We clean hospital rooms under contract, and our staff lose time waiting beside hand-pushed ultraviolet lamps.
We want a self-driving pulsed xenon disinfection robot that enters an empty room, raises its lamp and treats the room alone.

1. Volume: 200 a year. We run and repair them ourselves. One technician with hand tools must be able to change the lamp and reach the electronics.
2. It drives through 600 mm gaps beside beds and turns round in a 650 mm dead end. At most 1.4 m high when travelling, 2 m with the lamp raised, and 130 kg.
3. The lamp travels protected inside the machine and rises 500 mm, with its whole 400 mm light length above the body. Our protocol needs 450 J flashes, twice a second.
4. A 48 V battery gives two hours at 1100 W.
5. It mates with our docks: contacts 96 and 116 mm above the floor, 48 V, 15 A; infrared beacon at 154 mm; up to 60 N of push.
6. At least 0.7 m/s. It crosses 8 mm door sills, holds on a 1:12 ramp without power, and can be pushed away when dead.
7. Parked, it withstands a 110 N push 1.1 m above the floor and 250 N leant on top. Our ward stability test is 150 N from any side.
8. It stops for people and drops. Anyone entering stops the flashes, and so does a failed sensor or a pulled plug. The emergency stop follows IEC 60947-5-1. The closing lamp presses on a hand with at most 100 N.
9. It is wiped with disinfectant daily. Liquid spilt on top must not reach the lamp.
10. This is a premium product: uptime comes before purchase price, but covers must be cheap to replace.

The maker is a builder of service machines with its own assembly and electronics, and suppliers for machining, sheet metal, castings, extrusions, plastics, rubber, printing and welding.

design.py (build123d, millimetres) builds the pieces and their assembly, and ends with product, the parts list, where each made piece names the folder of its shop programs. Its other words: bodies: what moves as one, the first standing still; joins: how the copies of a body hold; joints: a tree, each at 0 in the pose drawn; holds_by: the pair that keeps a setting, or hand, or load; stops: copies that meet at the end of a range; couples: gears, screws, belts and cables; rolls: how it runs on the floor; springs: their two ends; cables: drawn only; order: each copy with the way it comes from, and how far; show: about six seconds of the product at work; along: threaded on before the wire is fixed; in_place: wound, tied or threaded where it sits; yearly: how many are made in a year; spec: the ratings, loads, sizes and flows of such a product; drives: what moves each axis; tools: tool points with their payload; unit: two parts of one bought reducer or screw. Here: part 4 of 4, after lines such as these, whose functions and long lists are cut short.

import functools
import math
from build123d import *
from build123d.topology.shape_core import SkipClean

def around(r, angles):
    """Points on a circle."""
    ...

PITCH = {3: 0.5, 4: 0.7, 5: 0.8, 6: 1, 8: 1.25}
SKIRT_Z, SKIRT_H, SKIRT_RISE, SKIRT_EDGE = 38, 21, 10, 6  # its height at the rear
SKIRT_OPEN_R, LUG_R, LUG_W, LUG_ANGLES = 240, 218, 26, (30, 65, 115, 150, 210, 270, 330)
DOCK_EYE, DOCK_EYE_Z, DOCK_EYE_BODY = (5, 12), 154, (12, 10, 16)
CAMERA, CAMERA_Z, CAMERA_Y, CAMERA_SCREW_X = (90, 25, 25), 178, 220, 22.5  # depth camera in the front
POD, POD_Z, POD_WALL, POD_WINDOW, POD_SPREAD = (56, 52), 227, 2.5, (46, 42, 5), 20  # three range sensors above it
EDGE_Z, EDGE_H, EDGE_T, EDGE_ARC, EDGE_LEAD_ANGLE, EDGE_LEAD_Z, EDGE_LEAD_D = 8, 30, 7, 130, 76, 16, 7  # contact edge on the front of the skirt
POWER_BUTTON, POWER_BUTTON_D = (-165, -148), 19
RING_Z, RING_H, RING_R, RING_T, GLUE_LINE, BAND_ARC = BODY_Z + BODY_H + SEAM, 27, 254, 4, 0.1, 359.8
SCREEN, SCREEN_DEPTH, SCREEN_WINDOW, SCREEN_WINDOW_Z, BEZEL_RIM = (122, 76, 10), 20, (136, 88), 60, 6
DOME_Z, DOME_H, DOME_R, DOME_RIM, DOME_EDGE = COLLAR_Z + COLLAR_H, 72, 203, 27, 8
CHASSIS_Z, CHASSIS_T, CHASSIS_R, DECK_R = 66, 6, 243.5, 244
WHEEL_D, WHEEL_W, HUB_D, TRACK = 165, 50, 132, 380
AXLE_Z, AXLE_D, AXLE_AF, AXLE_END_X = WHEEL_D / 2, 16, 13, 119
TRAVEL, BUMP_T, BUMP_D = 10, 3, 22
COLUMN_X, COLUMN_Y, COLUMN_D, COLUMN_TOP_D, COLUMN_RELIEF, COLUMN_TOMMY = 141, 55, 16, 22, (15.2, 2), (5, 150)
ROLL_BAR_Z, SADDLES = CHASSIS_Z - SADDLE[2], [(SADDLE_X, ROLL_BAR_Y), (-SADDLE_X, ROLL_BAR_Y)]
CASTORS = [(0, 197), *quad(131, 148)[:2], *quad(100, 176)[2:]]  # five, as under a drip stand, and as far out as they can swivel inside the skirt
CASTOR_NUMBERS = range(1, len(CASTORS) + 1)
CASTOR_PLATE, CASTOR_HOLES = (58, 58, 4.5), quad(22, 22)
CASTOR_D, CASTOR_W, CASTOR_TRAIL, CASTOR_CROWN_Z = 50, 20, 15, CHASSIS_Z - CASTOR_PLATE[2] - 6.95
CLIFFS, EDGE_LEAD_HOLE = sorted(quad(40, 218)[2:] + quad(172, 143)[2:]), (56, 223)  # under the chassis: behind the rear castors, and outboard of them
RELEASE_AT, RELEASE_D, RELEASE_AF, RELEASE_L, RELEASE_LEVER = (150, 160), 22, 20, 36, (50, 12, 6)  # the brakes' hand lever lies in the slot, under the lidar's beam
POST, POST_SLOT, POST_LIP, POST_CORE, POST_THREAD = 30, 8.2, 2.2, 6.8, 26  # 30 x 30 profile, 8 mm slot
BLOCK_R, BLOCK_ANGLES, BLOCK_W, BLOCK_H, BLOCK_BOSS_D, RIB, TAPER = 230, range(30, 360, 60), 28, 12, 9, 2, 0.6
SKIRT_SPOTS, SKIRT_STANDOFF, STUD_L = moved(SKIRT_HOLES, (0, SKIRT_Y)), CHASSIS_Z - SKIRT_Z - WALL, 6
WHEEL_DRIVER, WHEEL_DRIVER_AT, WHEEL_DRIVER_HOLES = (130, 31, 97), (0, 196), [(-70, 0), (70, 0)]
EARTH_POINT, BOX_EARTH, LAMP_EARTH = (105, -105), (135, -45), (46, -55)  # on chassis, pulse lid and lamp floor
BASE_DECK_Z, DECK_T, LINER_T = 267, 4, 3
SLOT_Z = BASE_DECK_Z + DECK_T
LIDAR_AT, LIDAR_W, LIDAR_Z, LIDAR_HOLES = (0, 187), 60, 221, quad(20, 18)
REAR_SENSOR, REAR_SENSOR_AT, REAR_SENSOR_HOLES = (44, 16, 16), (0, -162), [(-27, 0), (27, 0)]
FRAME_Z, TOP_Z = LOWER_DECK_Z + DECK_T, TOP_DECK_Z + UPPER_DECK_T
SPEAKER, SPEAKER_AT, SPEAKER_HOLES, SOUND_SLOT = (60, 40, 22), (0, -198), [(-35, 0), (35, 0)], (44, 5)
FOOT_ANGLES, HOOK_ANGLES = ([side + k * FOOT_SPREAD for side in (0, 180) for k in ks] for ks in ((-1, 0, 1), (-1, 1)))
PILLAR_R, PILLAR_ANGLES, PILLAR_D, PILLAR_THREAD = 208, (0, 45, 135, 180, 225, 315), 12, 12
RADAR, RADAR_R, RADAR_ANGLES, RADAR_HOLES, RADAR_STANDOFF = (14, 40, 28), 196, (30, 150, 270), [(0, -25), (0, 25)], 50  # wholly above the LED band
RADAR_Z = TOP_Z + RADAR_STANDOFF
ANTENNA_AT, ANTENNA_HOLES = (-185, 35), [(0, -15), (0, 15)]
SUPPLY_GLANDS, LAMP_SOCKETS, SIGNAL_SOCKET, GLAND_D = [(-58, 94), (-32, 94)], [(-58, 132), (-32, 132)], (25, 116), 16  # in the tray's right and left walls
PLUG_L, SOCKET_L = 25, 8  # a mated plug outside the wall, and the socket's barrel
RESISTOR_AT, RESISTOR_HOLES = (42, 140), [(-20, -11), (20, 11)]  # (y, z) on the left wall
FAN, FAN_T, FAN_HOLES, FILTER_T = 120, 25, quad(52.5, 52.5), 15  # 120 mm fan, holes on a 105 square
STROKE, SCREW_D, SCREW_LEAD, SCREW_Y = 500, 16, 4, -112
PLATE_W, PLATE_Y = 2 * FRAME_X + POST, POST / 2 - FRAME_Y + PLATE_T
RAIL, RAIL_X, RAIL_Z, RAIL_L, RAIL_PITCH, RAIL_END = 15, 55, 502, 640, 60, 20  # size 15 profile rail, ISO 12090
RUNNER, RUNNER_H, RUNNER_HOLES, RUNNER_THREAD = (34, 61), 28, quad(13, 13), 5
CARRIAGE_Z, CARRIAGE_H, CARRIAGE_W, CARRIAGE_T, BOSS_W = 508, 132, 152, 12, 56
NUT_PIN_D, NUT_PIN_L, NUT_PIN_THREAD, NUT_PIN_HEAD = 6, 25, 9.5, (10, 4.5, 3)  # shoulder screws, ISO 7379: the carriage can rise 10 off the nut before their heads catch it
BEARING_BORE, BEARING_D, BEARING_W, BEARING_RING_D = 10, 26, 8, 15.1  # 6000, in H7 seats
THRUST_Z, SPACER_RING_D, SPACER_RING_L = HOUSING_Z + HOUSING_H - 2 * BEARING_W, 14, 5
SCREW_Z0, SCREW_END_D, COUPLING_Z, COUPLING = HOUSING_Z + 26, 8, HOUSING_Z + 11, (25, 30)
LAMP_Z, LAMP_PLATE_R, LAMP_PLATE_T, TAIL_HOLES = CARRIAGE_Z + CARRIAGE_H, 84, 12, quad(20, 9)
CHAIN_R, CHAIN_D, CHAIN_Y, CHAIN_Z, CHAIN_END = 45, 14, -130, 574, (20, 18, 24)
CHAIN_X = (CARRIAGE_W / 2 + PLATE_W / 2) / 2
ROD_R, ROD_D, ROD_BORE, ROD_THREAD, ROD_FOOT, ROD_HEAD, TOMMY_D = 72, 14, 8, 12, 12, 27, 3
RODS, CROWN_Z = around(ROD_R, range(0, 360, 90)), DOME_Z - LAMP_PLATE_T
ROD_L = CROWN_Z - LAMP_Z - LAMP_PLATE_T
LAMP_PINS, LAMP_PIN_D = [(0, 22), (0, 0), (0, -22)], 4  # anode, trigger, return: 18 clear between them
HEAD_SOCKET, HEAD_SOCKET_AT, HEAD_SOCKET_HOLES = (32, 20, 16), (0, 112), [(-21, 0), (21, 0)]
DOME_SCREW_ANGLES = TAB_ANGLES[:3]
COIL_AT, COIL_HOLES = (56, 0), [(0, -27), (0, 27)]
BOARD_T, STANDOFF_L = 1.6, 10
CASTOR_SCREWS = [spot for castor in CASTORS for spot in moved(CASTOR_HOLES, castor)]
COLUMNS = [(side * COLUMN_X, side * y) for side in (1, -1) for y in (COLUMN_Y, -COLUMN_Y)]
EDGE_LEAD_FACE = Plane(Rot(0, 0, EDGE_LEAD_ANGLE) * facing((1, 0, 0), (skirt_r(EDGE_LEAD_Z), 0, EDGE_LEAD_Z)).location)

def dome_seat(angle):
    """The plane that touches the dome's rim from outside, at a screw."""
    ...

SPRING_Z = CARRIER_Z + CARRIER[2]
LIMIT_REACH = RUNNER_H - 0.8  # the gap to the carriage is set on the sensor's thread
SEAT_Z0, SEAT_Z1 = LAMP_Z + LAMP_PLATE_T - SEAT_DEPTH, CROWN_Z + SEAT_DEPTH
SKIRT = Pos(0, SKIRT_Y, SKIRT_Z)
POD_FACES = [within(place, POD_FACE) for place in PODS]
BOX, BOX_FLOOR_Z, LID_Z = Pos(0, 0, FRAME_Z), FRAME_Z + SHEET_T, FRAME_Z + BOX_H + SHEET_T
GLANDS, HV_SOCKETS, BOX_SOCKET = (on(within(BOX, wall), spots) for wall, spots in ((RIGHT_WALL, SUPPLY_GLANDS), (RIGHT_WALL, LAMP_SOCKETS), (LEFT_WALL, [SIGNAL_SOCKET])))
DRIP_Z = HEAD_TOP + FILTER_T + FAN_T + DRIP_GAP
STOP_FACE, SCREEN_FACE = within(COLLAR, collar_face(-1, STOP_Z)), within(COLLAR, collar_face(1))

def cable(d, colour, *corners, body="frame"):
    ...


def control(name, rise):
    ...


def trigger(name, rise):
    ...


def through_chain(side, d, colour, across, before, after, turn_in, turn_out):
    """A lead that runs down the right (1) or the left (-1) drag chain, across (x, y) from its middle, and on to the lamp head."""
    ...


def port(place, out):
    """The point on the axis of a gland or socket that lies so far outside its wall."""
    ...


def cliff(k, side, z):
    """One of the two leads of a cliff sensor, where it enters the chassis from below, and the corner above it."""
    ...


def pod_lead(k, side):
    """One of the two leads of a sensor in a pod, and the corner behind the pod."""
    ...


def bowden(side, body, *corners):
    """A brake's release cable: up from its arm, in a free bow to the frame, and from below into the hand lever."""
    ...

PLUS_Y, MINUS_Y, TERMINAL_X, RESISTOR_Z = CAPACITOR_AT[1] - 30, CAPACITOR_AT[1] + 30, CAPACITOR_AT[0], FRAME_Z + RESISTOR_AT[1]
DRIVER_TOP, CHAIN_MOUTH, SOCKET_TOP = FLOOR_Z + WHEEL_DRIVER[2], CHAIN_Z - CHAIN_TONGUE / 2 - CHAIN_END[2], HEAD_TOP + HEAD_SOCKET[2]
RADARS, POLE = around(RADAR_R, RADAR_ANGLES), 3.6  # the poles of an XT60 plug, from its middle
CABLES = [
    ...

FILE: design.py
    cable(4, "grey", *control("J16", 29.4), (-178, -97, 930), (-178, -62, 1005), (-178, -62, 1058), (-168, 20, 1058), (*RADARS[1], 1058), (*RADARS[1], RADAR_Z)),
    cable(4, "grey", *control("J17", 35.4), (-184, -114, 900), (-183, -80, 1005), (-183, -80, 1096), (-170, -150, 1096), (-125, -175, 1096), (0, -175, 1096), (0, RADAR[0] / 2 - RADAR_R, 1096)),
    cable(3, "grey", *control("J11", 41.4), (-190, -106, 900), (-190, -66, 1000), (-190, -66, 1142), (-178, -145, 1142), (-100, -198, 1142), (-28, -195, 1134), (-28, -175, 1134)),
    cable(3, "grey", *control("J12", 41.4), (-190, -124, 900), (-190, -75, 1005), (-190, -75, 1060), (-177, -74, 1110), (-177, -74, 1156), (-175, -143, 1156), (-100, -195, 1156), (28, -195, 1156), (28, -195, 1134), (28, -175, 1134)),
    # Control board, downward
    cable(3, "grey", *control("J7", 23.4), (-172, -26, 660), (-163, -86, 590), (-163, -86, 384), (-63, -170, 384), (-63, -170, 235), (0, -205, 235), (0, -205, DOCK_EYE_Z), (0, -236.8, DOCK_EYE_Z)),
    cable(5, "grey", *control("J8", 29.4), (-178, -44, 675), (-184, -90, 600), (-184, -90, 500), (-198, -70, 480), (-198, -SIGNAL_SOCKET[0], 470), port(BOX_SOCKET[0], 43), port(BOX_SOCKET[0], PLUG_L)),
    cable(3, "grey", *control("J9", 20.4), (-169, -62, 675), (-155, -98, 615), (-155, -98, 496), (-100, -20, 496), (-FAN / 2, -20, 496)),
    cable(3, "grey", *control("J10", 20.4), (-169, -88, 675), (-160, -118, 620), (-160, -118, 490), (-92, -140, 490), (-92, -195, 490), (-28, -195, 490), (-28, -195, 514), (-28, -175, 514)),
    cable(4, "red", *control("J18", 35.4), (-184, -74, 680), (-170, -124, 610), (-170, -124, 332), (-79.5, -171, 332), (-79.5, -171, 228), (-110, -171, 228), (-110, 177, 228), (-58, 177, 222), (-58, 177, 190), (-58, 186, DRIVER_TOP)),
    cable(4, "grey", *control("J14", 23.4), (-172, 17.5, 736)),
    # Computer
    cable(4, "black", (-175, 30, 825), (-175, 30, 975), (-155, -62, 975), (-155, -62, 1130), (-120, 120, 1130), *[tuple(SCREEN_FACE.offset(-z).origin) for z in (70, SCREEN_DEPTH)]),
    cable(3, "black", (-150, 30, 825), (-150, 30, 890), (-145, -20, 890), (-145, -20, 975), (-163, -52, 995), (-163, -52, 1040), (-185, -20, 1036), (ANTENNA_AT[0], ANTENNA_AT[1] - 10, 1036)),
    cable(5, "black", (-175, 30, 675), (-175, 30, 640), (-194, -60, 615), (-190, -100, 600), (-189, -98, 350), (-76, -163, 350), (-76, -163, 200), (-112, -163, 200), (-112, 187, 200), (*LIDAR_AT, 200), (*LIDAR_AT, LIDAR_Z)),
    cable(4, "black", (0, CAMERA_Y, CAMERA_Z), (0, 203, CAMERA_Z), (-119, 203, 192), (-119, -176, 192), (-72, -176, 192), (-72, -175, 340), (-179, -111, 340), (-179, -111, 570), (-198, -108, 590), (-198, 45, 600), (-165, 45, 630), (-165, 45, 675)),
    cable(4, "grey", (-50, 196, DRIVER_TOP), (-50, 196, 215), (-102, 196, 215), (-102, -154, 215), (-72, -154, 215), (-72, -154, 186)),
    cable(4, "grey", (-65, -157, 186), (-65, -157, 362), (-177, -96, 362), (-177, -96, 570), (-155, 60, 630), (-155, 60, 675)),
    cable(3, "black", (-20, SPEAKER_AT[1], FRAME_Z + SPEAKER[2]), (-20, SPEAKER_AT[1], 395), (-92, -185, 395), (-95, -145, 395), (-160, -108, 395), (-160, -108, 575), (-150, 75, 585), (-150, 75, 675)),
    cable(3, "grey", (-170, 90, 675), (-170, 90, 560), (-169, -106, 560), (-169, -106, 374), (-69, -166, 374), (-69, -166, 225), (-38.3, -180, 200), (-38.3, -205, 110), *cliff(1, 1, 90)[::-1]),
    cable(3, "grey", *cliff(1, -1, 86), *cliff(0, 1, 86)[::-1]),
    cable(3, "grey", *cliff(0, -1, 120), (-104, -143, 120), (-104, -100, 178), (-104, 160, 178), (-84, 160, 178), (-84, 160, 250), *pod_lead(1, -1)[::-1]),
    cable(3, "grey", *pod_lead(1, 1), (-44, 212, 250), (-44, 212, 200), *pod_lead(2, 1)[::-1]),
    cable(3, "grey", *pod_lead(2, -1), (44, 212, 200), (44, 212, 250), *pod_lead(0, -1)[::-1]),
    cable(3, "grey", *pod_lead(0, 1), (104, 160, 250), (104, -80, 250), (104, -143, 150), *cliff(3, 1, 150)[::-1]),
    cable(3, "grey", *cliff(3, -1, 86), *cliff(2, 1, 86)[::-1]),
    cable(3, "grey", *cliff(2, -1, 90), (38.3, -205, 110), (38.3, -195, 150), (*REAR_SENSOR_AT, 200), (*REAR_SENSOR_AT, SLOT_Z + LINER_T)),
    # Contact edge and brake release
    cable(3, "yellow", port(SKIRT * EDGE_LEAD_FACE.location, 0), (*EDGE_LEAD_HOLE, SKIRT_Z + EDGE_LEAD_Z), (*EDGE_LEAD_HOLE, 120), (EDGE_LEAD_HOLE[0], WHEEL_DRIVER_AT[1] + WHEEL_DRIVER[1] / 2, 120)),
    cable(3, "yellow", (145, 165, SLOT_Z - RELEASE_L), (145, 165, 203), (58, 186, 203), (58, 186, DRIVER_TOP)),
    bowden(1, "right slide", (134, 98, 205), (146, 155, 185)),
    bowden(-1, "left slide", (-134, 98, 205), (-134, 168, 166), (100, 168, 166), (155, 162, 166)),
    # In the pulse box
    *[cable(4.5, "white", (25, y, 447), (TERMINAL_X + 5, y, 447)) for y in (PLUS_Y, MINUS_Y)],
    cable(4.5, "white", (TERMINAL_X, PLUS_Y, 453), (TERMINAL_X, PLUS_Y, 470), (85, -45, 470), (85, -45, 386)),
    cable(4.5, "white", (TERMINAL_X, PLUS_Y - 5, 447), (TERMINAL_X, -44, 447), (32, -44, 447), (32, -44, 380)),
    cable(4.5, "white", (17, -44, 360), (-2, -44, 360), (-2, -62, 410), (-2, -62, RESISTOR_Z), (-145, -62, RESISTOR_Z), (-145, 17, RESISTOR_Z)),
    cable(4.5, "white", (-145, 67, RESISTOR_Z), (-145, 95, RESISTOR_Z), (TERMINAL_X, 95, 447), (TERMINAL_X, MINUS_Y + 5, 447)),
    cable(4.5, "white", (100, -32, 386), (100, -32, 450), port(HV_SOCKETS[1], -SOCKET_L)),
    cable(4.5, "white", (TERMINAL_X, MINUS_Y, 453), (TERMINAL_X, MINUS_Y, 469), (-20, 45, 469), (10, -8, 456), (62, -58, 450), port(HV_SOCKETS[0], -SOCKET_L)),
    cable(4, "grey", port(BOX_SOCKET[0], -SOCKET_L), (5, -SIGNAL_SOCKET[0], 434), (5, 24, 434), (25, 24, 434)),
    cable(3, "grey", (-137, RESISTOR_AT[0], RESISTOR_Z), (-122, RESISTOR_AT[0], RESISTOR_Z), (-122, -20, 434), (-147, -20, 434)),
    cable(3, "grey", (32, -28, 380), (32, -28, 400), (32, 2, 400)),
    # To the lamp head: the pulse leads and the earth on the right, the signals on the left
    through_chain(1, 4.5, "white", (2.3, 1.4), [port(HV_SOCKETS[1], PLUG_L), port(HV_SOCKETS[1], 40), (195, -32, 530), (107.8, -6, 530), (107.8, -6, 865)], [(40, -84, 614), (32, LAMP_PINS[0][1], 606), (*LAMP_PINS[0], 606), (*LAMP_PINS[0], SEAT_Z0)], 865, 614),
    through_chain(1, 4.5, "white", (-2.3, 1.4), [port(HV_SOCKETS[0], PLUG_L), port(HV_SOCKETS[0], 40), (195, -58, 520), (103.2, -6, 520), (103.2, -6, 865)], [(40, -84, 604), (0, -50, 606), (*LAMP_PINS[2], 606), (*LAMP_PINS[2], SEAT_Z0)], 865, 604),
    through_chain(1, 3, "green", (0, -3), [(*BOX_EARTH, LID_Z + 6), (*BOX_EARTH, 508), (118, -85, 525), (118, -85, 852)], [(46, -86, 594), (*LAMP_EARTH, 594), (*LAMP_EARTH, LAMP_Z - 6)], 852, 594),
    through_chain(-1, 6, "grey", (0, 0), [*control("J6", 29.4), (-178, -59, 930)], [(-38, -84, 596), *trigger("J1", 32.4)[::-1]], 930, 596),
    *[{"d": CHAIN_D, "finish": "black plastic", "through": [["frame", [x, CHAIN_Y + 2 * CHAIN_R, CHAIN_MOUTH + STROKE / 2], [0, 0, -1]], ["lamp head", [x, CHAIN_Y, CHAIN_MOUTH], [0, 0, 1]]]}
      for x in (CHAIN_X, -CHAIN_X)],
    # On the lamp head
    cable(3, "grey", (-59.7, -108, 529), (-71, -108, 529), (-71, -108, 560), (-36, -88, 580), (-46, -10, 580), *trigger("J4", 48.4)[::-1], body="lamp head"),
    cable(3, "grey", (59.7, -108, 525), (71, -108, 525), (71, -108, 552), (36, -88, 570), *trigger("J5", 58.4)[::-1], body="lamp head"),
    cable(3, "black", *trigger("J2", 36.4), (56, 18, 592), (56, 18, 612), body="lamp head"),
    cable(4.5, "white", (*COIL_AT, 612), (*COIL_AT, 590), (*LAMP_PINS[1], 590), (*LAMP_PINS[1], SEAT_Z0), body="lamp head"),
    cable(4, "grey", *trigger("J3", 24.4), (*RODS[1], 604), (*RODS[1], SOCKET_TOP + 14), (*HEAD_SOCKET_AT, SOCKET_TOP + 14), (*HEAD_SOCKET_AT, SOCKET_TOP), body="lamp head"),
    cable(3, "black", (10, FAN / 2, SOCKET_TOP + 14), (10, HEAD_SOCKET_AT[1], SOCKET_TOP + 14), (10, HEAD_SOCKET_AT[1], SOCKET_TOP), body="lamp head"),
    cable(3, "white", (0, 8, DRIP_Z + 4), (-10, 94, DRIP_Z + 4), (-10, HEAD_SOCKET_AT[1], DRIP_Z - 6), (-10, HEAD_SOCKET_AT[1], SOCKET_TOP), body="lamp head"),
]

# The product

def copies(name, first, last=None):
    """Names of copies: 1 to first, or first to last."""
    return [f"{name}-{k}" for k in (range(first, last + 1) if last else range(1, first + 1))]


def one(*names, k=1):
    return [f"{name}-{k}" for name in names]


def pair(name, k, each=2):
    """The copies that belong to side k."""
    return copies(name, each * (k - 1) + 1, each * k)


def made(material, finish, *names, **more):
    return {name: {"folder": name.lower().replace(" ", "_"), "material": material, "finish": finish, **more} for name in names}


def standard(size, *names, finish="zinc steel"):
    return {name: {"bought": size, "finish": finish} for name in names}


def unit(what, finish, material, grams, threads=()):
    return {"bought": what, "finish": finish, "material": material, "grams": grams} | ({"threads": list(threads)} if threads else {})


def thread(d, z0, z1, at=(0, 0), male=False, pitch=None):
    return {"male": male, "d": d, "pitch": pitch or PITCH[d], "from": [*at, z0], "to": [*at, z1]}


def put(names, way=(0, 0, 1), travel=60):
    return {"put": names, "from": list(way), "travel": travel}


def group(name, first, *steps):
    return {"group": name, "steps": [{"put": first}, *steps]}


def one_by_one(names, ways, travel=30):
    return [put([name], way, travel) for name, way in zip(names, ways)]


def radial(angles):
    return [(x, y, 0) for x, y in around(1, angles)]


ABOVE, BELOW, RIGHT, LEFT, FRONT, REAR = (0, 0, 1), (0, 0, -1), (1, 0, 0), (-1, 0, 0), (0, 1, 0), (0, -1, 0)
WHITE, BLACK, GREY = "#eeeeea plastic", "black plastic", "#6f7472 plastic"
HUB_MOTOR = "hub motor 6.5 inch 48 V 200 W with tyre, Hall sensors, 4096-count encoder and spring-applied brake 24 V 8 W 6 Nm with cable release"
HAND_RELEASE = "quarter-turn brake release lever M22 for two Bowden cables, with detents at both ends and a switch 24 V"
CASTOR, GUIDE = "step-climbing swivel castor 50 mm 50 kg with a leading shoe", "linear guide size 15, 640 long, with two runners"
LEAD_SCREW, STEPPER = "lead screw Tr16x4 with machined ends and bronze flange nut", "closed-loop stepper motor NEMA 23 1 Nm 3 A with encoder"
STOP_SWITCH, POWER_SWITCH = "emergency stop switch 22 mm, 2 NC, 24 V 3 A", "lit push button switch 19 mm 48 V"
SIDE_NAMES = ((1, "right", RIGHT), (2, "left", LEFT))


def drive_steps(k, side, out):
    """One sprung wheel, built on the bench and bolted to the chassis."""
    return [
        group(f"{side} columns", pair("Guide column", k), put(pair("Bump ring", k + 2), BELOW, 110)),
        group(f"{side} drive", one("Wheel carrier", k=k), put(pair("Guide bush", k), BELOW, 90), put(one("Hub stator", "Hub rotor", "Tyre", k=k), out), put(one("Axle cap", k=k), BELOW, 20),
              put(pair("Axle screw", k, 4), BELOW, 60), put(one("Bar bush", k=k), FRONT, 40), put([f"@{side} columns"], ABOVE, 110)),
        put([f"@{side} drive"], ABOVE, 280), put(pair("Column screw", k), BELOW, 30),
    ]


def slot_screws(names, angles, way):
    """They come in sideways through the lidar slot, and go down (1) or up (-1) into a lug."""
    return [{"put": [name], "path": [[0, 0, 15 * way], [x, y, 0]]} for name, (x, y) in zip(names, around(40, angles))]


def shell_lugs(k):
    """Three feet of a body shell stand on the lower deck, and two hooks reach under the top deck."""
    return pair("Cover lug", k + 2, 3) + pair("Cover lug", k + 6)


def shell_steps(k, side, out):
    """A body shell with what is bonded to it slides in between the decks; three screws in the lidar slot free it."""
    inward = [-v for v in out]
    return [
        group(f"{side} shell", one("Body shell", k=k), put(shell_lugs(k), inward), put(pair("Lug insert", k + 2, 3), BELOW), put(one("Seam strip", k=k), inward),
              put(one("Side panel", k=k), out), *([put(one("Rating plate"), REAR)] if side == "left" else [])),
        put([f"@{side} shell"], out, 300), *slot_screws(pair("Shell screw", k + 2, 3), FOOT_ANGLES[3 * k - 3:], -1),
    ]


def chain_anchor(k):
    """One end of a drag chain, with its bracket."""
    return one("Chain bracket", "Chain end", k=k) + pair("Chain bracket screw", k) + pair("Chain screw", k) + pair("Chain nut", k)


def anchor_steps(k, bracket_from, link_from):
    return [put([f"@chain bracket {k}"], bracket_from), put(pair("Chain bracket screw", k), bracket_from), put(one("Chain end", k=k), link_from), put(pair("Chain screw", k), link_from)]

CLINCHED = {
    "Pulse tray-1": copies("Lid nut", 4) + copies("Resistor nut", 2), "Pulse lid-1": copies("Fan nut", 4) + one("Earth nut"), "Top deck-1": copies("Flange nut", 4), "Head plate-1": copies("Clinch nut", 3),
    "Power panel-1": copies("Unit nut", 6) + copies("Standoff nut", 4) + copies("Anchor nut", 2), "Signal panel-1": copies("Unit nut", 7, 10) + copies("Standoff nut", 5, 8) + copies("Anchor nut", 3, 4),
    **{f"Deck bracket-{k}": one("Deck nut", k=k) for k in (1, 2)}, **{f"Chain bracket-{k}": pair("Chain nut", k) for k in range(1, 5)},
}

product = {
    "name": "Pulsed xenon disinfection robot",
    "yearly": 200,
    "pieces": {
        **made("ABS V0", WHITE, "Body shell", "Rear base shell", "Front base shell"),
        **made("ABS V0", GREY, "Skirt", "Seam strip"),
        **made("ABS V0", "#a3a8ad paint", "Collar"),  # a paint without metal flake: the radar sensors look through it
        **made("ASA", "#a5c3dc plastic", "Dome"),
        **made("ABS", BLACK, "Lower liner", "Upper liner", "Cover lug", "Sensor pod"),
        **made("acrylic", "#8fb8ff plastic", "Light ring"),
        **made("acrylic", "#e6ecee plastic", "Side panel"),
        **made("PA12", BLACK, "Contact block", "Camera holder", "Screen bezel"),
        **made("brass C260", "brass", "Charging strip"),
        **made("mild steel S235", "black paint", "Chassis plate", "Base deck", "Lower deck"),
        **made("mild steel S235", "zinc steel", "Middle deck", "Top deck", "Deck bracket", "Bearing cap"),
        **made("galvanised steel DX51D", "zinc steel", "Battery tray", "Battery strap", "Lidar bracket", "Pulse tray", "Pulse lid", "Chain bracket", "Power panel", "Signal panel"),
        **made("free-cutting steel 11SMnPb30", "blackened steel", "Slot spacer", "Bearing spacer"),
        **made("steel C45", "steel", "Guide column"),
        **made("spring steel", "blackened steel", "Suspension spring"),
        **made("alloy steel 42CrMo4", "blackened steel", "Roll bar"),
        **made("stainless steel 304", "stainless steel", "Cage rod", threads=[thread(ROD_THREAD, z, z + length, male=True, pitch=1) for z, length in ((0, -ROD_FOOT), (ROD_L, ROD_HEAD))]),
        **made("aluminium 6061-T6", "aluminium", "Lamp floor", threads=[thread(ROD_THREAD, LAMP_PLATE_T, 0, spot, pitch=1) for spot in RODS]),
        **made("stainless steel 304", "stainless steel", "Lamp steady"),
        **made("aluminium 6063-T6", "aluminium", "Base post", "Frame post"),
        **made("aluminium 6061-T6", "aluminium", "Wheel carrier", "Axle cap", "Bar saddle", "Back plate", "Screw housing", "Top block", "Carriage", "Lamp crown", "Collar pillar"),
        **made("aluminium 5052-H32", "aluminium", "Storage tube", "Tube flange", "Head plate", "Drip cap", "LED band", "Rating plate"),
        **made("acetal (POM)", BLACK, "Cable duct"),
        **made("rubber NR", "black rubber", "Bump ring", "Lift buffer"),
        **made("silicone", "white rubber", "Sleeve gasket"),
        **made("foam", "dark grey foam", "Battery pad"),
        **made("FR4", "green plastic", "Power board", "Control board", "Trigger board"),
        # Screws that go into metal are bought with a locking patch, which their names can't say
        **standard("ISO7380 M3x6", "Lidar screw", "Resistor screw", "Chain screw", "Board screw", "Sensor screw", "Cliff screw", "Speaker screw", "Antenna screw", "Socket screw"),
        **standard("ISO7380 M3x6", "Steady screw", finish="stainless steel"),
        **standard("ISO7380 M3x8", "Rear sensor screw", "Pod screw", finish="blackened steel"),
        **standard("ISO7380 M3x8", "Camera screw", "Band screw", "Coil screw"),
        **standard("ISO4762 M3x10", "Holder screw", finish="stainless steel"),
        **standard("ISO7380 M4x8", "Contact screw"),
        **standard("ISO7380 M4x10", "Skirt screw", "Dome screw"),
        **standard("ISO7380 M4x10", "Shell screw", finish="blackened steel"),
        **standard("ISO7380 M4x12", "Collar screw", finish="blackened steel"),
        **standard("ISO4762 M4x6", "Lidar bracket screw"),
        **standard("ISO4762 M4x8", "Driver screw", "Pulse screw", "Lid screw", "Unit screw", "Chain bracket screw"),
        **standard("ISO4762 M4x10", "Flange screw"),
        **standard("ISO4762 M4x12", "Cap screw", "Pillar screw"),
        **standard("ISO4762 M4x16", "Rail screw", "Runner screw", "Motor screw"),
        **standard("ISO4762 M4x30", "Box fan screw"),
        **standard("ISO4762 M4x65", "Head fan screw"),
        **standard("ISO4762 M5x6", "Earth screw"),
        **standard("ISO4762 M5x10", "Deck screw"),
        **standard("ISO4762 M5x16", "Floor screw"),
        **standard("ISO7380 M6x10", "Castor screw", "Strap screw"),
        **standard("ISO7380 M6x16", "Column screw", finish="blackened steel"),
        **standard("ISO7380 M6x40", "Saddle screw", finish="blackened steel"),
        **standard("ISO4762 M6x10", "Bracket screw", "Panel screw"),
        **standard("ISO4762 M6x16", "Plate screw"),
        **standard("ISO4762 M6x20", "Block screw"),
        **standard("ISO4762 M6x25", "Axle screw"),
        **standard("ISO7380 M8x25", "Frame screw", finish="blackened steel"),
        **standard("ISO4762 M8x25", "Post screw"),
        **standard("ISO4762 M8x70", "Through bolt"),
        **standard("ISO4035 M8x1", "Switch nut"),
        **standard("ISO4032 M12x1", "Rod nut", finish="stainless steel"),
        **standard("ISO2338 5x16", "Dowel", finish="steel"),
        **standard("ISO4032 M3", "Pod nut"),
        **standard("ISO4032 M4", "Thermostat nut"),
        **standard("INSERT M4x6", "Lug insert", "Contact insert", finish="brass"),
        **standard("CLINCH M3", "Resistor nut", "Chain nut", "Standoff nut"),
        **standard("CLINCH M4", "Clinch nut", "Lid nut", "Fan nut", "Unit nut", "Anchor nut", "Flange nut"),
        **standard("CLINCH M5", "Earth nut", "Deck nut"),
        **standard("BEARING 6000", "Bearing inner ring", "Bearing outer ring", finish="steel"),
        **standard("GLAND M16", "Gland", finish=BLACK),
        **{name: unit("T-nut M6 with spring ball, for an 8 mm slot", "zinc steel", "steel", 7, [thread(6, -0.4, -POST_LIP - 4)]) for name in ("Bracket nut", "Plate nut", "Panel nut")},
        "Lock nut": unit("self-locking bearing nut M10x1", "blackened steel", "steel", 10, [thread(BEARING_BORE, 0, 8, pitch=1)]),
        "Nut pin": unit("shoulder screw ISO 7379 6 x 25, M5", "blackened steel", "steel", 9, [thread(5, 0, -NUT_PIN_THREAD, male=True)]),
        "Gland nut": unit("gland lock nut M16x1.5", BLACK, "PA6", 1, [thread(GLAND_D, 0, 5, pitch=1.5)]),
        "Skirt standoff": unit("hexagon standoff M4x25, male and female", "zinc steel", "steel", 8, [thread(4, 0, -STUD_L, male=True), thread(4, SKIRT_STANDOFF, SKIRT_STANDOFF - 8)]),
        "Board standoff": unit("hexagon standoff M3x10, male and female", "brass", "brass", 2, [thread(3, 0, -STUD_L, male=True), thread(3, STANDOFF_L, STANDOFF_L - 6)]),
        "Sensor standoff": unit("hexagon standoff M3x50, male and female", "brass", "brass", 10, [thread(3, 0, -STUD_L, male=True), thread(3, RADAR_STANDOFF, RADAR_STANDOFF - 6)]),
        "Drip spacer": unit("spacer sleeve 4.3 x 8 x 10", "aluminium", "aluminium", 1),
        "Guide bush": unit("sealed linear ball bushing LM16LUU 16 x 28 x 70", "steel", "steel", 145),
        "Bar bush": unit("rubber suspension bush 10 x 18 x 16, 80 Shore A", "black rubber", "rubber NBR", 3),
        "Lamp socket": unit("high-voltage panel socket M16 with locking plug, 5 kV 30 A", BLACK, "PBT", 25, [thread(GLAND_D, 0, -SOCKET_L, male=True, pitch=1.5)]),
        "Signal socket": unit("panel socket M16 with keyed plug, 7 poles 24 V", "chrome", "brass", 30, [thread(GLAND_D, 0, -SOCKET_L, male=True, pitch=1.5)]),
        "Head socket": unit("junction block IP67 with three keyed M5 sockets, 4 poles 24 V", BLACK, "PA6", 15),
        "Grommet": unit("rubber grommet for a 56 mm hole", "black rubber", "rubber", 7),
        "Lead bush": unit("push-in rubber cable bush for a 9 mm hole", "black rubber", "rubber", 0.4),
        "Dome washer": unit("EPDM washer 4.2 x 9 x 1", "grey rubber", "rubber EPDM", 0.1),
        "Cap gasket": unit("self-adhesive silicone sponge strip 4 x 4", "dark grey foam", "foam", 6),
        "Earth lug": unit("ring terminal M5", "brass", "copper", 1),
        "Castor plate": unit(CASTOR, "zinc steel", "steel", 90),
        "Castor fork": unit(CASTOR, "zinc steel", "steel", 95),
        "Castor shoe": unit(CASTOR, BLACK, "acetal (POM)", 40),
        "Castor wheel": unit(CASTOR, "dark grey rubber", "polyurethane", 60),
        "Hub stator": unit(HUB_MOTOR, "steel", "steel", 2150),
        "Hub rotor": unit(HUB_MOTOR, "black paint", "aluminium", 1400),
        "Tyre": unit(HUB_MOTOR, "black rubber", "polyurethane", 400),
        "Release body": unit(HAND_RELEASE, "black paint", "zinc", 70, [thread(RELEASE_D, 0, -14, male=True, pitch=1)]),
        "Release lever": unit(HAND_RELEASE, BLACK, "PA6", 6),
        "Release nut": unit("panel nut M22x1", "zinc steel", "brass", 8, [thread(RELEASE_D, 0, 4, pitch=1)]),
        "Battery": unit("LiFePO4 battery pack 48 V 50 Ah with protection board (BMS) that reports charge and current by CAN, thermistor, 40 A fuse, and a charge port with its own fuse and blocking diode", "#2b4f8c paint", "steel", 22000),
        "Wheel driver": unit("dual hub servo driver 48 V 2 x 15 A, 30 A peak, CAN, with terminals for the brakes, and inputs for enable and quick stop", "black paint", "aluminium", 430),
        "Lidar": unit("planar lidar 905 nm 270 degrees 20 m, 24 V 4 W", BLACK, "PC", 250, [thread(3, 0, 6, spot) for spot in LIDAR_HOLES]),
        "Depth camera": unit("stereo depth camera, USB 5 V 3 W", "black paint", "aluminium", 75, [thread(3, 0, 6, (x, 0)) for x in (-CAMERA_SCREW_X, CAMERA_SCREW_X)]),
        "Docking receiver": unit("infrared docking receiver 5 V", BLACK, "PC", 3),
        **{name: unit("infrared time-of-flight range sensor, 8 x 8 zones over 60 x 60 degrees, 3.5 m, 5 V 0.3 W, CAN in and out", BLACK, "PC", 5) for name in ("Cliff sensor", "Overhang sensor")},
        "Contact edge": unit("self-adhesive pressure-sensitive safety edge 30 x 7, normally closed, 24 V", "dark grey rubber", "rubber EPDM", 90),
        "Rear sensor": unit("solid-state line lidar 100 degrees 4 m, 5 V 1 W, CAN", BLACK, "PC", 20),
        "Speaker": unit("enclosed loudspeaker 4 Ohm 3 W", BLACK, "ABS", 60),
        "Antenna": unit("Wi-Fi antenna 2.4 and 5 GHz", BLACK, "ABS", 25),
        "Thermostat": unit("sealed bimetal thermostat, opens at 70 C, 24 V 3 A, M4 stud", "aluminium", "aluminium", 6, [thread(4, 0, -STUD_L, male=True)]),
        "Power switch": unit(POWER_SWITCH, BLACK, "PC", 18, [thread(POWER_BUTTON_D, 0, -14, male=True, pitch=1)]),
        "Power button": unit(POWER_SWITCH, "#c0202c plastic", "PC", 2),
        "Power button nut": unit("panel nut M19x1", "zinc steel", "brass", 3, [thread(POWER_BUTTON_D, 0, 3, pitch=1)]),
        "Pulse capacitor": unit("film pulse capacitor 100 uF 3.5 kV with bleed resistors", "grey paint", "steel", 3800),
        "Capacitor charger": unit("potted capacitor charger module 48 V to 3 kV 1000 W, off without current in its isolated enable input", "aluminium", "aluminium", 4500),
        "Pulse choke": unit("pulse choke 100 uH 3.5 kV", "copper", "copper", 1000),
        "Dump relay": unit("high-voltage relay 5 kV, normally closed, with a normally open auxiliary contact, coil 24 V", BLACK, "PBT", 120),
        "Dump resistor": unit("aluminium-clad pulse resistor 15 kOhm 50 W 3.5 kV with thermal switch 120 C", "gold", "aluminium", 35),
        "Fan": unit("fan 120 mm 24 V 6 W with tacho", BLACK, "PBT", 170),
        "Ozone filter": unit("activated carbon honeycomb filter 120 x 15 in a sealing frame", "dark grey plastic", "carbon", 80),
        "Rail": unit(GUIDE, "steel", "steel", 930),
        "Runner": unit(GUIDE, "steel", "steel", 180, [thread(4, RUNNER_H, RUNNER_H - RUNNER_THREAD, spot) for spot in RUNNER_HOLES]),
        "Lead screw": unit(LEAD_SCREW, "steel", "steel", 900, [thread(BEARING_BORE, COUPLING_Z + COUPLING[1] + 1 - SCREW_Z0, THRUST_Z - 1 - SCREW_Z0, male=True, pitch=1)]),
        "Lead nut": unit(LEAD_SCREW, "bronze", "bronze", 220),
        "Coupling": unit("clamp coupling 8 to 8 mm, 25 x 30", "aluminium", "aluminium", 35),
        "Lift stator": unit(STEPPER, "black paint", "steel", 650),
        "Lift rotor": unit(STEPPER, "steel", "steel", 250),
        **{name: unit("inductive proximity sensor M8 24 V PNP 200 mA, 2 mm on all metals", "chrome", "brass", 15, [thread(8, -18, LIMIT_REACH, male=True, pitch=1)]) for name in ("Limit switch", "Nut sensor")},
        "Chain end": unit("drag chain end link 20 x 18", BLACK, "PA6", 7),
        "Contactor": unit("DC contactor 48 V 100 A, coil 24 V", BLACK, "PBT", 200),
        "Converter": unit("DC converter 48 V to 24 V 150 W", "aluminium", "aluminium", 400),
        "Lift driver": unit("closed-loop stepper driver 48 V 5 A with a 24 V safe-torque-off input", "black paint", "aluminium", 280),
        "Computer": unit("fanless navigation computer 24 V 30 W with inertial sensor, Wi-Fi, CAN and audio amplifier", "dark grey paint", "aluminium", 1100),
        "Motion sensor": unit("radar motion sensor 24 GHz 24 V with test input; its contact is closed only while it is powered and sees nobody", WHITE, "ABS", 25),
        "LED strip": unit("blue LED strip 24 V 10 W", "#3c64ff plastic", "silicone", 45),
        "Stop switch": unit(STOP_SWITCH, "chrome", "zinc", 45, [thread(22, 0, -18, male=True, pitch=1)]),
        "Stop button": unit(STOP_SWITCH, "#d0202a plastic", "PC", 12),
        "Stop nut": unit("panel nut M22x1", "zinc steel", "brass", 8, [thread(22, 0, 4, pitch=1)]),
        "Touch screen": unit("touch screen 5 inch, USB 5 V 2 W", BLACK, "glass", 140),
        "Trigger coil": unit("potted trigger coil 24 V to 15 kV, with a booted socket for its lead", BLACK, "epoxy", 90),
        "Lamp holder": unit("ceramic lamp holder with three spring sockets and potted 20 kV silicone leads", "white ceramic", "ceramic", 130),
        "Flash lamp": unit("single-ended xenon flash lamp 14 x 500, arc 400, 450 J at 2 Hz, with return rod, trigger wire and three-pin base", "#dfe6ff plastic", "glass", 210),
        "Quartz sleeve": unit("fused quartz tube 100 x 2.5", "clear", "glass", 910),
    },
    "bodies": {
        "frame": one("Chassis plate"),
        **{f"{side} slide": one("Wheel carrier", "Axle cap", "Bar bush", "Hub stator", k=k) + pair("Guide bush", k) + pair("Axle screw", k, 4) for k, side, _ in SIDE_NAMES},
        **{f"{side} wheel": one("Hub rotor", "Tyre", k=k) for k, side, _ in SIDE_NAMES},
        **{f"castor fork {k}": one("Castor fork", "Castor shoe", k=k) for k in CASTOR_NUMBERS},
        **{f"castor wheel {k}": one("Castor wheel", k=k) for k in CASTOR_NUMBERS},
        "release lever": one("Release lever"),
        "lift screw": one("Lead screw", "Bearing spacer", "Lock nut", "Coupling", "Lift rotor") + copies("Bearing inner ring", 3),
        "lamp head": one("Carriage", "Lead nut", "Nut sensor", "Lamp floor", "Trigger board", "Trigger coil", "Lamp holder", "Flash lamp", "Quartz sleeve", "Lamp crown", "Lamp steady", "Head plate")
        + one("Cap gasket", "Head socket", "Ozone filter", "Drip cap", "Thermostat", "Thermostat nut", "Dome") + one("Fan", "Nut sensor", k=2) + one("Earth lug", "Earth screw", "Lift buffer", k=3) + copies("Switch nut", 4, 5)
        + copies("Board standoff", 9, 12) + copies("Board screw", 9, 12) + copies("Runner screw", 16) + chain_anchor(1) + chain_anchor(3)
        + [name for piece in ("Runner", "Floor screw", "Cage rod", "Rod nut", "Drip spacer", "Head fan screw") for name in copies(piece, 4)]
        + [name for piece in ("Nut pin", "Coil screw", "Holder screw", "Steady screw", "Socket screw", "Sleeve gasket") for name in copies(piece, 2)]
        + [name for piece in ("Clinch nut", "Dome washer", "Dome screw") for name in copies(piece, 3)],
    },
    "joins": [
        *[[f"Guide bush-{k}", f"Wheel carrier-{(k + 1) // 2}", "glue"] for k in range(1, 5)],  # retaining compound: a press would pinch the balls
        *[[name, "Chassis plate-1", "glue"] for name in copies("Bump ring", 4)],
        *[[f"Bump ring-{k + 4}", f"Guide column-{k}", "glue"] for k in range(1, 5)],
        *[[f"Cover lug-{k}", "Front base shell-1" if k < 4 else "Rear base shell-1", "glue"] for k in range(1, 7)],
        *[[f"Lug insert-{k}", f"Cover lug-{k}", "press"] for k in range(1, 13)],  # knurled, and melted in with a hot tip
        *[[name, "Contact block-1", "press"] for name in copies("Contact insert", 4)],  # melted in likewise
        *[[name, f"Body shell-{k}", "glue"] for k in (1, 2) for name in one("Side panel", "Seam strip", k=k) + shell_lugs(k)],
        *[[name, "Screw housing-1", "press"] for name in copies("Dowel", 2)],
        *[[nut, sheet, "press"] for sheet, nuts in CLINCHED.items() for nut in nuts],  # the sheet flows into the nut's undercut
        *[[*one(a, b), "glue"] for a, b in (
            ("Battery pad", "Battery"), ("Lower liner", "Base deck"), ("Upper liner", "Lower deck"), ("Contact block", "Rear base shell"), ("Docking receiver", "Contact block"),
            ("Camera holder", "Front base shell"), ("Lift buffer", "Bearing cap"), ("LED strip", "LED band"), ("Light ring", "Collar"), ("Screen bezel", "Collar"), ("Touch screen", "Screen bezel"), ("Cap gasket", "Head plate"))],
        ["Lift buffer-2", "Top block-1", "glue"],
        *[[f"Lead bush-{k}", "Chassis plate-1" if k < 6 else "Base deck-1", "press"] for k in range(1, 7)],
        *[[*one("Bar bush", "Axle cap", k=k), "glue"] for k in (1, 2)],
        *[[*one("Bar bush", "Bar saddle", k=k), "clamp"] for k in (3, 4)],
        *[[name, "Front base shell-1", "glue"] for name in copies("Sensor pod", 3)],
        ["Contact edge-1", "Skirt-1", "glue"],
        ["Rating plate-1", "Body shell-2", "glue"],
        ["Tube flange-1", "Storage tube-1", "weld"],  # TIG stitches on top
        ["Bearing inner ring-3", "Lead screw-1", "press"],
        ["Lift buffer-3", "Lead nut-1", "glue"],
        ["Carriage-1", "Lift buffer-3", "rests"],
        ["Coupling-1", "Lead screw-1", "clamp"],
        ["Coupling-1", "Lift rotor-1", "clamp"],
    ],
    "joints": [
        *[{"name": f"{side} suspension", "type": "slide", "on": "frame", "moves": f"{side} slide", "at": [out[0] * COLUMN_X, 0, AXLE_Z], "axis": ABOVE, "range": [-TRAVEL, TRAVEL], "holds_by": "load"}
          for _, side, out in SIDE_NAMES],  # the springs press each wheel down, and the floor sets its height
        *[{"name": f"{side} wheel", "type": "hinge", "on": f"{side} slide", "moves": f"{side} wheel", "at": [out[0] * TRACK / 2, 0, AXLE_Z], "axis": LEFT} for _, side, out in SIDE_NAMES],
        *[{"name": f"castor swivel {k}", "type": "hinge", "on": "frame", "moves": f"castor fork {k}", "at": [x, y, CHASSIS_Z - CASTOR_PLATE[2]], "axis": ABOVE} for k, (x, y) in enumerate(CASTORS, 1)],
        *[{"name": f"castor wheel {k}", "type": "hinge", "on": f"castor fork {k}", "moves": f"castor wheel {k}", "at": [x, y - CASTOR_TRAIL, CASTOR_D / 2], "axis": LEFT} for k, (x, y) in enumerate(CASTORS, 1)],
        {"name": "lift", "type": "slide", "on": "frame", "moves": "lamp head", "at": [0, PLATE_Y + RAIL, CARRIAGE_Z + CARRIAGE_H / 2], "axis": ABOVE, "range": [0, STROKE]},
        {"name": "lift screw", "type": "hinge", "on": "frame", "moves": "lift screw", "at": [0, SCREW_Y, THRUST_Z], "axis": ABOVE},
        {"name": "brake release", "type": "hinge", "on": "frame", "moves": "release lever", "at": [*RELEASE_AT, SLOT_Z + 5], "axis": BELOW, "range": [0, 90], "holds_by": one("Release body", "Release lever")},
    ],
    "stops": [
        *[{"joint": f"{side} suspension", "at": -TRAVEL, "between": one("Guide bush", "Bump ring", k=2 * k)} for k, side, _ in SIDE_NAMES],
        *[{"joint": f"{side} suspension", "at": TRAVEL, "between": [f"Wheel carrier-{k}", f"Bump ring-{2 * k + 4}"]} for k, side, _ in SIDE_NAMES],
        {"joint": "lift", "at": 0, "between": ["Lead nut-1", "Lift buffer-1"]},
        {"joint": "lift", "at": STROKE, "between": ["Lamp floor-1", "Lift buffer-2"]},
    ],
    "couples": [{"follows": "lift screw", "drive": "lift", "ratio": -360 / SCREW_LEAD, "between": ["Lead screw-1", "Lead nut-1"], "unit": True}],
    "springs": [{"copy": f"Suspension spring-{k}", "from": ["frame", [x, y, BASE_DECK_Z]], "to": ["right slide" if x > 0 else "left slide", [x, y, SPRING_Z]]} for k, (x, y) in enumerate(COLUMNS, 1)]
    + [{"copy": "Roll bar-1", "from": ["right slide", [COLUMN_X, 0, ROLL_BAR_Z]], "to": ["left slide", [-COLUMN_X, 0, ROLL_BAR_Z]]}],
    "drives": [
        *[{"joint": f"{side} wheel", "by": one("Hub stator", "Hub rotor", k=k), "rated": 7, "peak": 15, "speed": 560, "brake": True} for k, side, _ in SIDE_NAMES],  # 0.8 m/s
        {"joint": "lift", "by": ["Lift stator-1", "Lift rotor-1"], "rated": 200, "peak": 380, "speed": 30},  # peak: 0.7 Nm at 450 rpm through a self-locking screw, 35% efficient
    ],
    "tools": [{"on": "Flash lamp-1", "at": [0, 0, (SEAT_Z0 + SEAT_Z1) / 2], "payload_kg": 0}],
    "rolls": {"along": FRONT, "wheels": [[f"{side} wheel", f"Tyre-{k}"] for k, side, _ in SIDE_NAMES] + [[f"castor wheel {k}", f"Castor wheel-{k}"] for k in CASTOR_NUMBERS]},
    "cables": CABLES,
    "order": [
        {"put": one("Chassis plate")},
        put(copies("Cliff sensor", 4), BELOW), put(copies("Cliff screw", 8), BELOW), put(copies("Lead bush", 5)),
        put(copies("Base post", 4)), put(copies("Post screw", 4), BELOW), put(copies("Bump ring", 4)),
        *[step for side in SIDE_NAMES for step in drive_steps(*side)],
        group("roll bar", one("Roll bar"), {"put": copies("Bar bush", 3, 4), "along": "Roll bar-1"}, put(copies("Bar saddle", 2))),
        {"put": ["@roll bar"], "path": [[0, 25, 0], [0, 0, -80]]}, put(copies("Bar saddle", 3, 4), BELOW), put(copies("Saddle screw", 4), BELOW),
        *[put(one("Castor plate", "Castor fork", "Castor shoe", "Castor wheel", k=k), BELOW) for k in CASTOR_NUMBERS], put(copies("Castor screw", len(CASTOR_SCREWS)), BELOW, 70),
        put(copies("Suspension spring", 4), ABOVE, 150),
        put(one("Earth lug")), put(one("Earth screw")), put(one("Wheel driver"), ABOVE, 210), put(copies("Driver screw", 2)),
        put(one("Battery tray"), ABOVE, 210), put(one("Battery"), ABOVE, 210), put(one("Battery pad")), put(one("Battery strap"), ABOVE, 210), put(copies("Strap screw", 4)),
        group("lidar", one("Lidar bracket"), put(one("Lidar")), put(copies("Lidar screw", 4), BELOW)),
        group("base deck", one("Base deck"), put(one("Lower liner")), put(["@lidar"], BELOW), put(copies("Lidar bracket screw", 4), BELOW), put(one("Power switch", "Power button")), put(one("Power button nut"), BELOW),
              put(one("Release body", "Release lever")), put(one("Release nut"), BELOW), put(one("Lead bush", k=6), BELOW), put(one("Rear sensor")), put(copies("Rear sensor screw", 2))),
        put(["@base deck"]), put(copies("Column screw", 5, 8)), put(copies("Slot spacer", 4) + copies("Cable duct", 2)),
        group("frame", one("Lower deck"), put(one("Upper liner"), BELOW), put(copies("Frame post", 4)), put(copies("Frame screw", 4), BELOW), put(one("Speaker")), put(copies("Speaker screw", 2))),
        put(["@frame"]), put(copies("Through bolt", 4), ABOVE, 90),
        group("pulse tray", one("Pulse tray"), put(copies("Lid nut", 4), BELOW), put(copies("Resistor nut", 2), LEFT), put(one("Dump resistor"), RIGHT), put(copies("Resistor screw", 2), RIGHT),
              put(copies("Gland", 2) + copies("Lamp socket", 2), RIGHT), put(copies("Gland nut", 4), LEFT), put(one("Signal socket"), LEFT), put(one("Gland nut", k=5), RIGHT)),
        put(["@pulse tray"], ABOVE, 720), put(one("Pulse capacitor", "Capacitor charger", "Pulse choke", "Dump relay"), ABOVE, 170), put(copies("Pulse screw", 12), ABOVE, 170),
        put(copies("Bracket nut", 2), ABOVE, 520),
        *[group(f"deck bracket {k}", one("Deck bracket", k=k), put(one("Deck nut", k=k), BELOW)) for k in (1, 2)],
        *one_by_one(["@deck bracket 1", "@deck bracket 2", *copies("Bracket screw", 2)], (RIGHT, LEFT, RIGHT, LEFT)),
        put(one("Middle deck"), ABOVE, 490), put(copies("Deck screw", 2)), put(copies("Grommet", 2)),
        *[put(pair("Plate nut", k), ABOVE, 440) for k in (1, 2, 3)],
        put([f"Panel nut-{k}" for k in (3, 4, 7, 8)], ABOVE, 410), put([f"Panel nut-{k}" for k in (1, 2, 5, 6)], ABOVE, 170),
        group("screw housing", one("Screw housing"), put(copies("Dowel", 2), REAR), put(one("Bearing inner ring", "Bearing outer ring")), put(one("Bearing inner ring", "Bearing outer ring", k=2)),
              put(one("Bearing cap")), put(copies("Cap screw", 4)), put(one("Lift buffer"))),
        group("lead screw", one("Lead screw", "Lead nut"), put(one("Lift buffer", k=3), ABOVE, 660)),
        group("lift drive", one("Carriage"), put(["@lead screw"], BELOW, 680), put(copies("Nut pin", 2), BELOW, 90), put(["@screw housing"], BELOW), put(one("Bearing spacer"), BELOW, 70),
              put(one("Lock nut"), BELOW, 70)),
        group("lamp floor", one("Lamp floor"), put(copies("Board standoff", 9, 12) + one("Trigger coil"), BELOW), put(one("Trigger board"), BELOW), put(copies("Board screw", 9, 12) + copies("Coil screw", 2), BELOW),
              put(one("Earth lug", k=3), BELOW), put(one("Earth screw", k=3), BELOW), put(one("Lamp holder", "Sleeve gasket")), put(copies("Holder screw", 2))),
        *[group(f"chain bracket {k}", one("Chain bracket", k=k), put(pair("Chain nut", k), way)) for k, way in enumerate((REAR, FRONT, REAR, FRONT), 1)],
        group("top block", one("Top block"), put(one("Lift buffer", k=2), BELOW)),
        group("lift", one("Back plate"), put(copies("Rail", 2), FRONT), put(copies("Rail screw", 22), FRONT), *one_by_one([f"Runner-{k}" for k in (2, 1, 4, 3)], [BELOW] * 4, 150),
              put(["@lift drive"], FRONT), put(copies("Block screw", 4), REAR), put(copies("Runner screw", 16), FRONT),
              *anchor_steps(1, RIGHT, FRONT), *anchor_steps(3, LEFT, FRONT), put(copies("Switch nut", 4, 5), FRONT), put(one("Nut sensor"), LEFT), put(one("Nut sensor", k=2), RIGHT),
              put(["@lamp floor"], ABOVE, 600), put(copies("Floor screw", 4)), put(["@top block"]),
              put(one("Bearing inner ring", "Bearing outer ring", k=3)),  # pressed on by its inner ring, with the screw's lower end on an anvil that reaches up the housing's open chamber
              put(copies("Block screw", 5, 6), REAR), put(one("Coupling"), BELOW), put(one("Lift stator", "Lift rotor"), BELOW), put(copies("Motor screw", 4), BELOW, 90)),
        put(["@lift"], ABOVE, 720), put(copies("Plate screw", 6), FRONT, 30),
        group("power panel", one("Power panel"), put(copies("Unit nut", 6) + copies("Standoff nut", 4), LEFT), put(copies("Anchor nut", 2), RIGHT),
              put(one("Contactor", "Converter", "Lift driver") + copies("Board standoff", 4), RIGHT), put(one("Power board"), RIGHT), put(copies("Unit screw", 6) + copies("Board screw", 4), RIGHT),
              *anchor_steps(2, LEFT, REAR)),
        group("signal panel", one("Signal panel"), put(copies("Unit nut", 7, 10) + copies("Standoff nut", 5, 8), RIGHT), put(copies("Anchor nut", 3, 4), LEFT),
              put(one("Computer") + copies("Board standoff", 5, 8), LEFT), put(one("Control board"), LEFT), put(copies("Unit screw", 7, 10) + copies("Board screw", 5, 8), LEFT),
              *anchor_steps(4, RIGHT, REAR)),
        put(["@power panel"], RIGHT, 120), put(copies("Panel screw", 4), RIGHT), put(["@signal panel"], LEFT, 120), put(copies("Panel screw", 5, 8), LEFT),
        put(copies("Cage rod", 4), ABOVE, 560),  # the head's lead is plugged in and fed up its rod while the trigger board is in reach
        group("light band", one("LED band"), {"put": one("LED strip"), "in_place": "wound"}),
        group("top deck", one("Top deck"), put(copies("Flange nut", 4), BELOW), put(copies("Collar pillar", 6) + copies("Sensor standoff", 6) + one("Antenna") + one("Grommet", k=3)), put(copies("Pillar screw", 6), BELOW),
              put(copies("Motion sensor", 3)), put(copies("Sensor screw", 6) + copies("Antenna screw", 2), ABOVE, 100)),
        put(["@top deck"], ABOVE, 200), put(copies("Frame screw", 5, 8)), put(["@light band"], ABOVE, 180), *one_by_one(copies("Band screw", 6), radial(PILLAR_ANGLES)),
        group("storage tube", one("Storage tube"), put(one("Tube flange"), ABOVE, 170)),
        put(["@storage tube"], ABOVE, 670), put(copies("Flange screw", 4)),
        put(copies("Limit switch", 3), REAR, 50), put(copies("Switch nut", 3), REAR, 20),
        group("pulse lid", one("Pulse lid"), put(CLINCHED["Pulse lid-1"], BELOW), put(one("Earth lug", k=2)), put(one("Earth screw", k=2)), put(one("Fan")), put(copies("Box fan screw", 4))),
        {"put": ["@pulse lid"], "path": [[0, 0, 10], [-430, 0, 0]]}, put(copies("Lid screw", 4)),
        put(one("Quartz sleeve"), ABOVE, 570),
        group("contacts", one("Contact block"), put(copies("Contact insert", 2), RIGHT), put(copies("Contact insert", 3, 4), LEFT), put(copies("Charging strip", 2) + one("Docking receiver"), REAR),
              put(copies("Contact screw", 2), RIGHT), put(copies("Contact screw", 3, 4), LEFT)),
        group("camera", one("Camera holder"), put(one("Depth camera"), FRONT), put(copies("Camera screw", 2), REAR)),
        group("rear base", one("Rear base shell"), put(copies("Cover lug", 4, 6), FRONT), put(copies("Lug insert", 4, 6)), put(["@contacts"], FRONT)),
        *[group(f"pod {k}", one("Sensor pod", k=k), put([name], face.z_dir), put(pair("Pod screw", k), face.z_dir), put(pair("Pod nut", k), -face.z_dir))
          for k, (name, face) in enumerate(zip(copies("Cliff sensor", 5, 6) + one("Overhang sensor"), POD_FACES), 1)],
        group("front base", one("Front base shell"), put(copies("Cover lug", 3), REAR), put(copies("Lug insert", 3)), put(["@camera"], REAR),
              *one_by_one(["@pod 1", "@pod 2", "@pod 3"], radial((270 - POD_SPREAD, 270 + POD_SPREAD, 270)))),
        put(["@rear base"], REAR, 260), put(["@front base"], FRONT, 260), *slot_screws(copies("Shell screw", 6), BLOCK_ANGLES, 1),
        *[step for side in SIDE_NAMES for step in shell_steps(*side)],
        group("skirt", one("Skirt"), put(one("Contact edge"), FRONT)),
        put(copies("Skirt standoff", len(LUG_ANGLES)), BELOW), put(["@skirt"], BELOW, 70), put(copies("Skirt screw", len(LUG_ANGLES)), BELOW),
        group("collar", one("Collar"), put(one("Light ring"), BELOW), put(one("Stop switch", "Stop button"), STOP_FACE.z_dir), put(one("Stop nut"), -STOP_FACE.z_dir), put(one("Screen bezel"), FRONT), put(one("Touch screen"), SCREEN_FACE.z_dir)),
        put(["@collar"], ABOVE, 150), put(copies("Collar screw", 6)),
        group("lamp crown", one("Lamp crown"), put(one("Sleeve gasket", k=2), BELOW)),
        group("head plate", one("Head plate"), *one_by_one(copies("Clinch nut", 3), [-dome_seat(a).z_dir for a in DOME_SCREW_ANGLES]), put(one("Cap gasket"), BELOW),
              put(one("Head socket")), put(copies("Socket screw", 2))),
        group("drip cap", one("Drip cap"), put(one("Thermostat")), put(one("Thermostat nut"), BELOW)),
        put(["@lamp crown"]), put(["@head plate"]), put(copies("Rod nut", 4)), put(one("Flash lamp"), ABOVE, 560), put(one("Lamp steady")), put(copies("Steady screw", 2)),
        put(one("Ozone filter")), put(one("Fan", k=2)), put(copies("Drip spacer", 4)), put(["@drip cap"]), put(copies("Head fan screw", 4), ABOVE, 80),
        put(one("Dome")), *one_by_one(copies("Dome washer", 3) + copies("Dome screw", 3), 2 * [dome_seat(a).z_dir for a in DOME_SCREW_ANGLES]),
    ],
    "show": [
        {"move": {"roll": 500}, "seconds": 1.5},
        {"move": {"lift": STROKE}, "seconds": 2},
        {"light": True, "seconds": 1},
        {"move": {"lift": 0}, "seconds": 1.5},
        {"move": {"roll": 0}, "seconds": 1},
    ],
    "spec": {
        "size": [2 * RING_R, None, DOME_Z + DOME_H], "grams": 115000, "volts": 48, "watts": 1100, "run_hours": 2,
        "loads": [{"on": "Collar-1", "newtons": 110, "way": FRONT}, {"on": "Dome-1", "newtons": 250, "way": BELOW}],  # pushed by hand, and leant on
    },
}
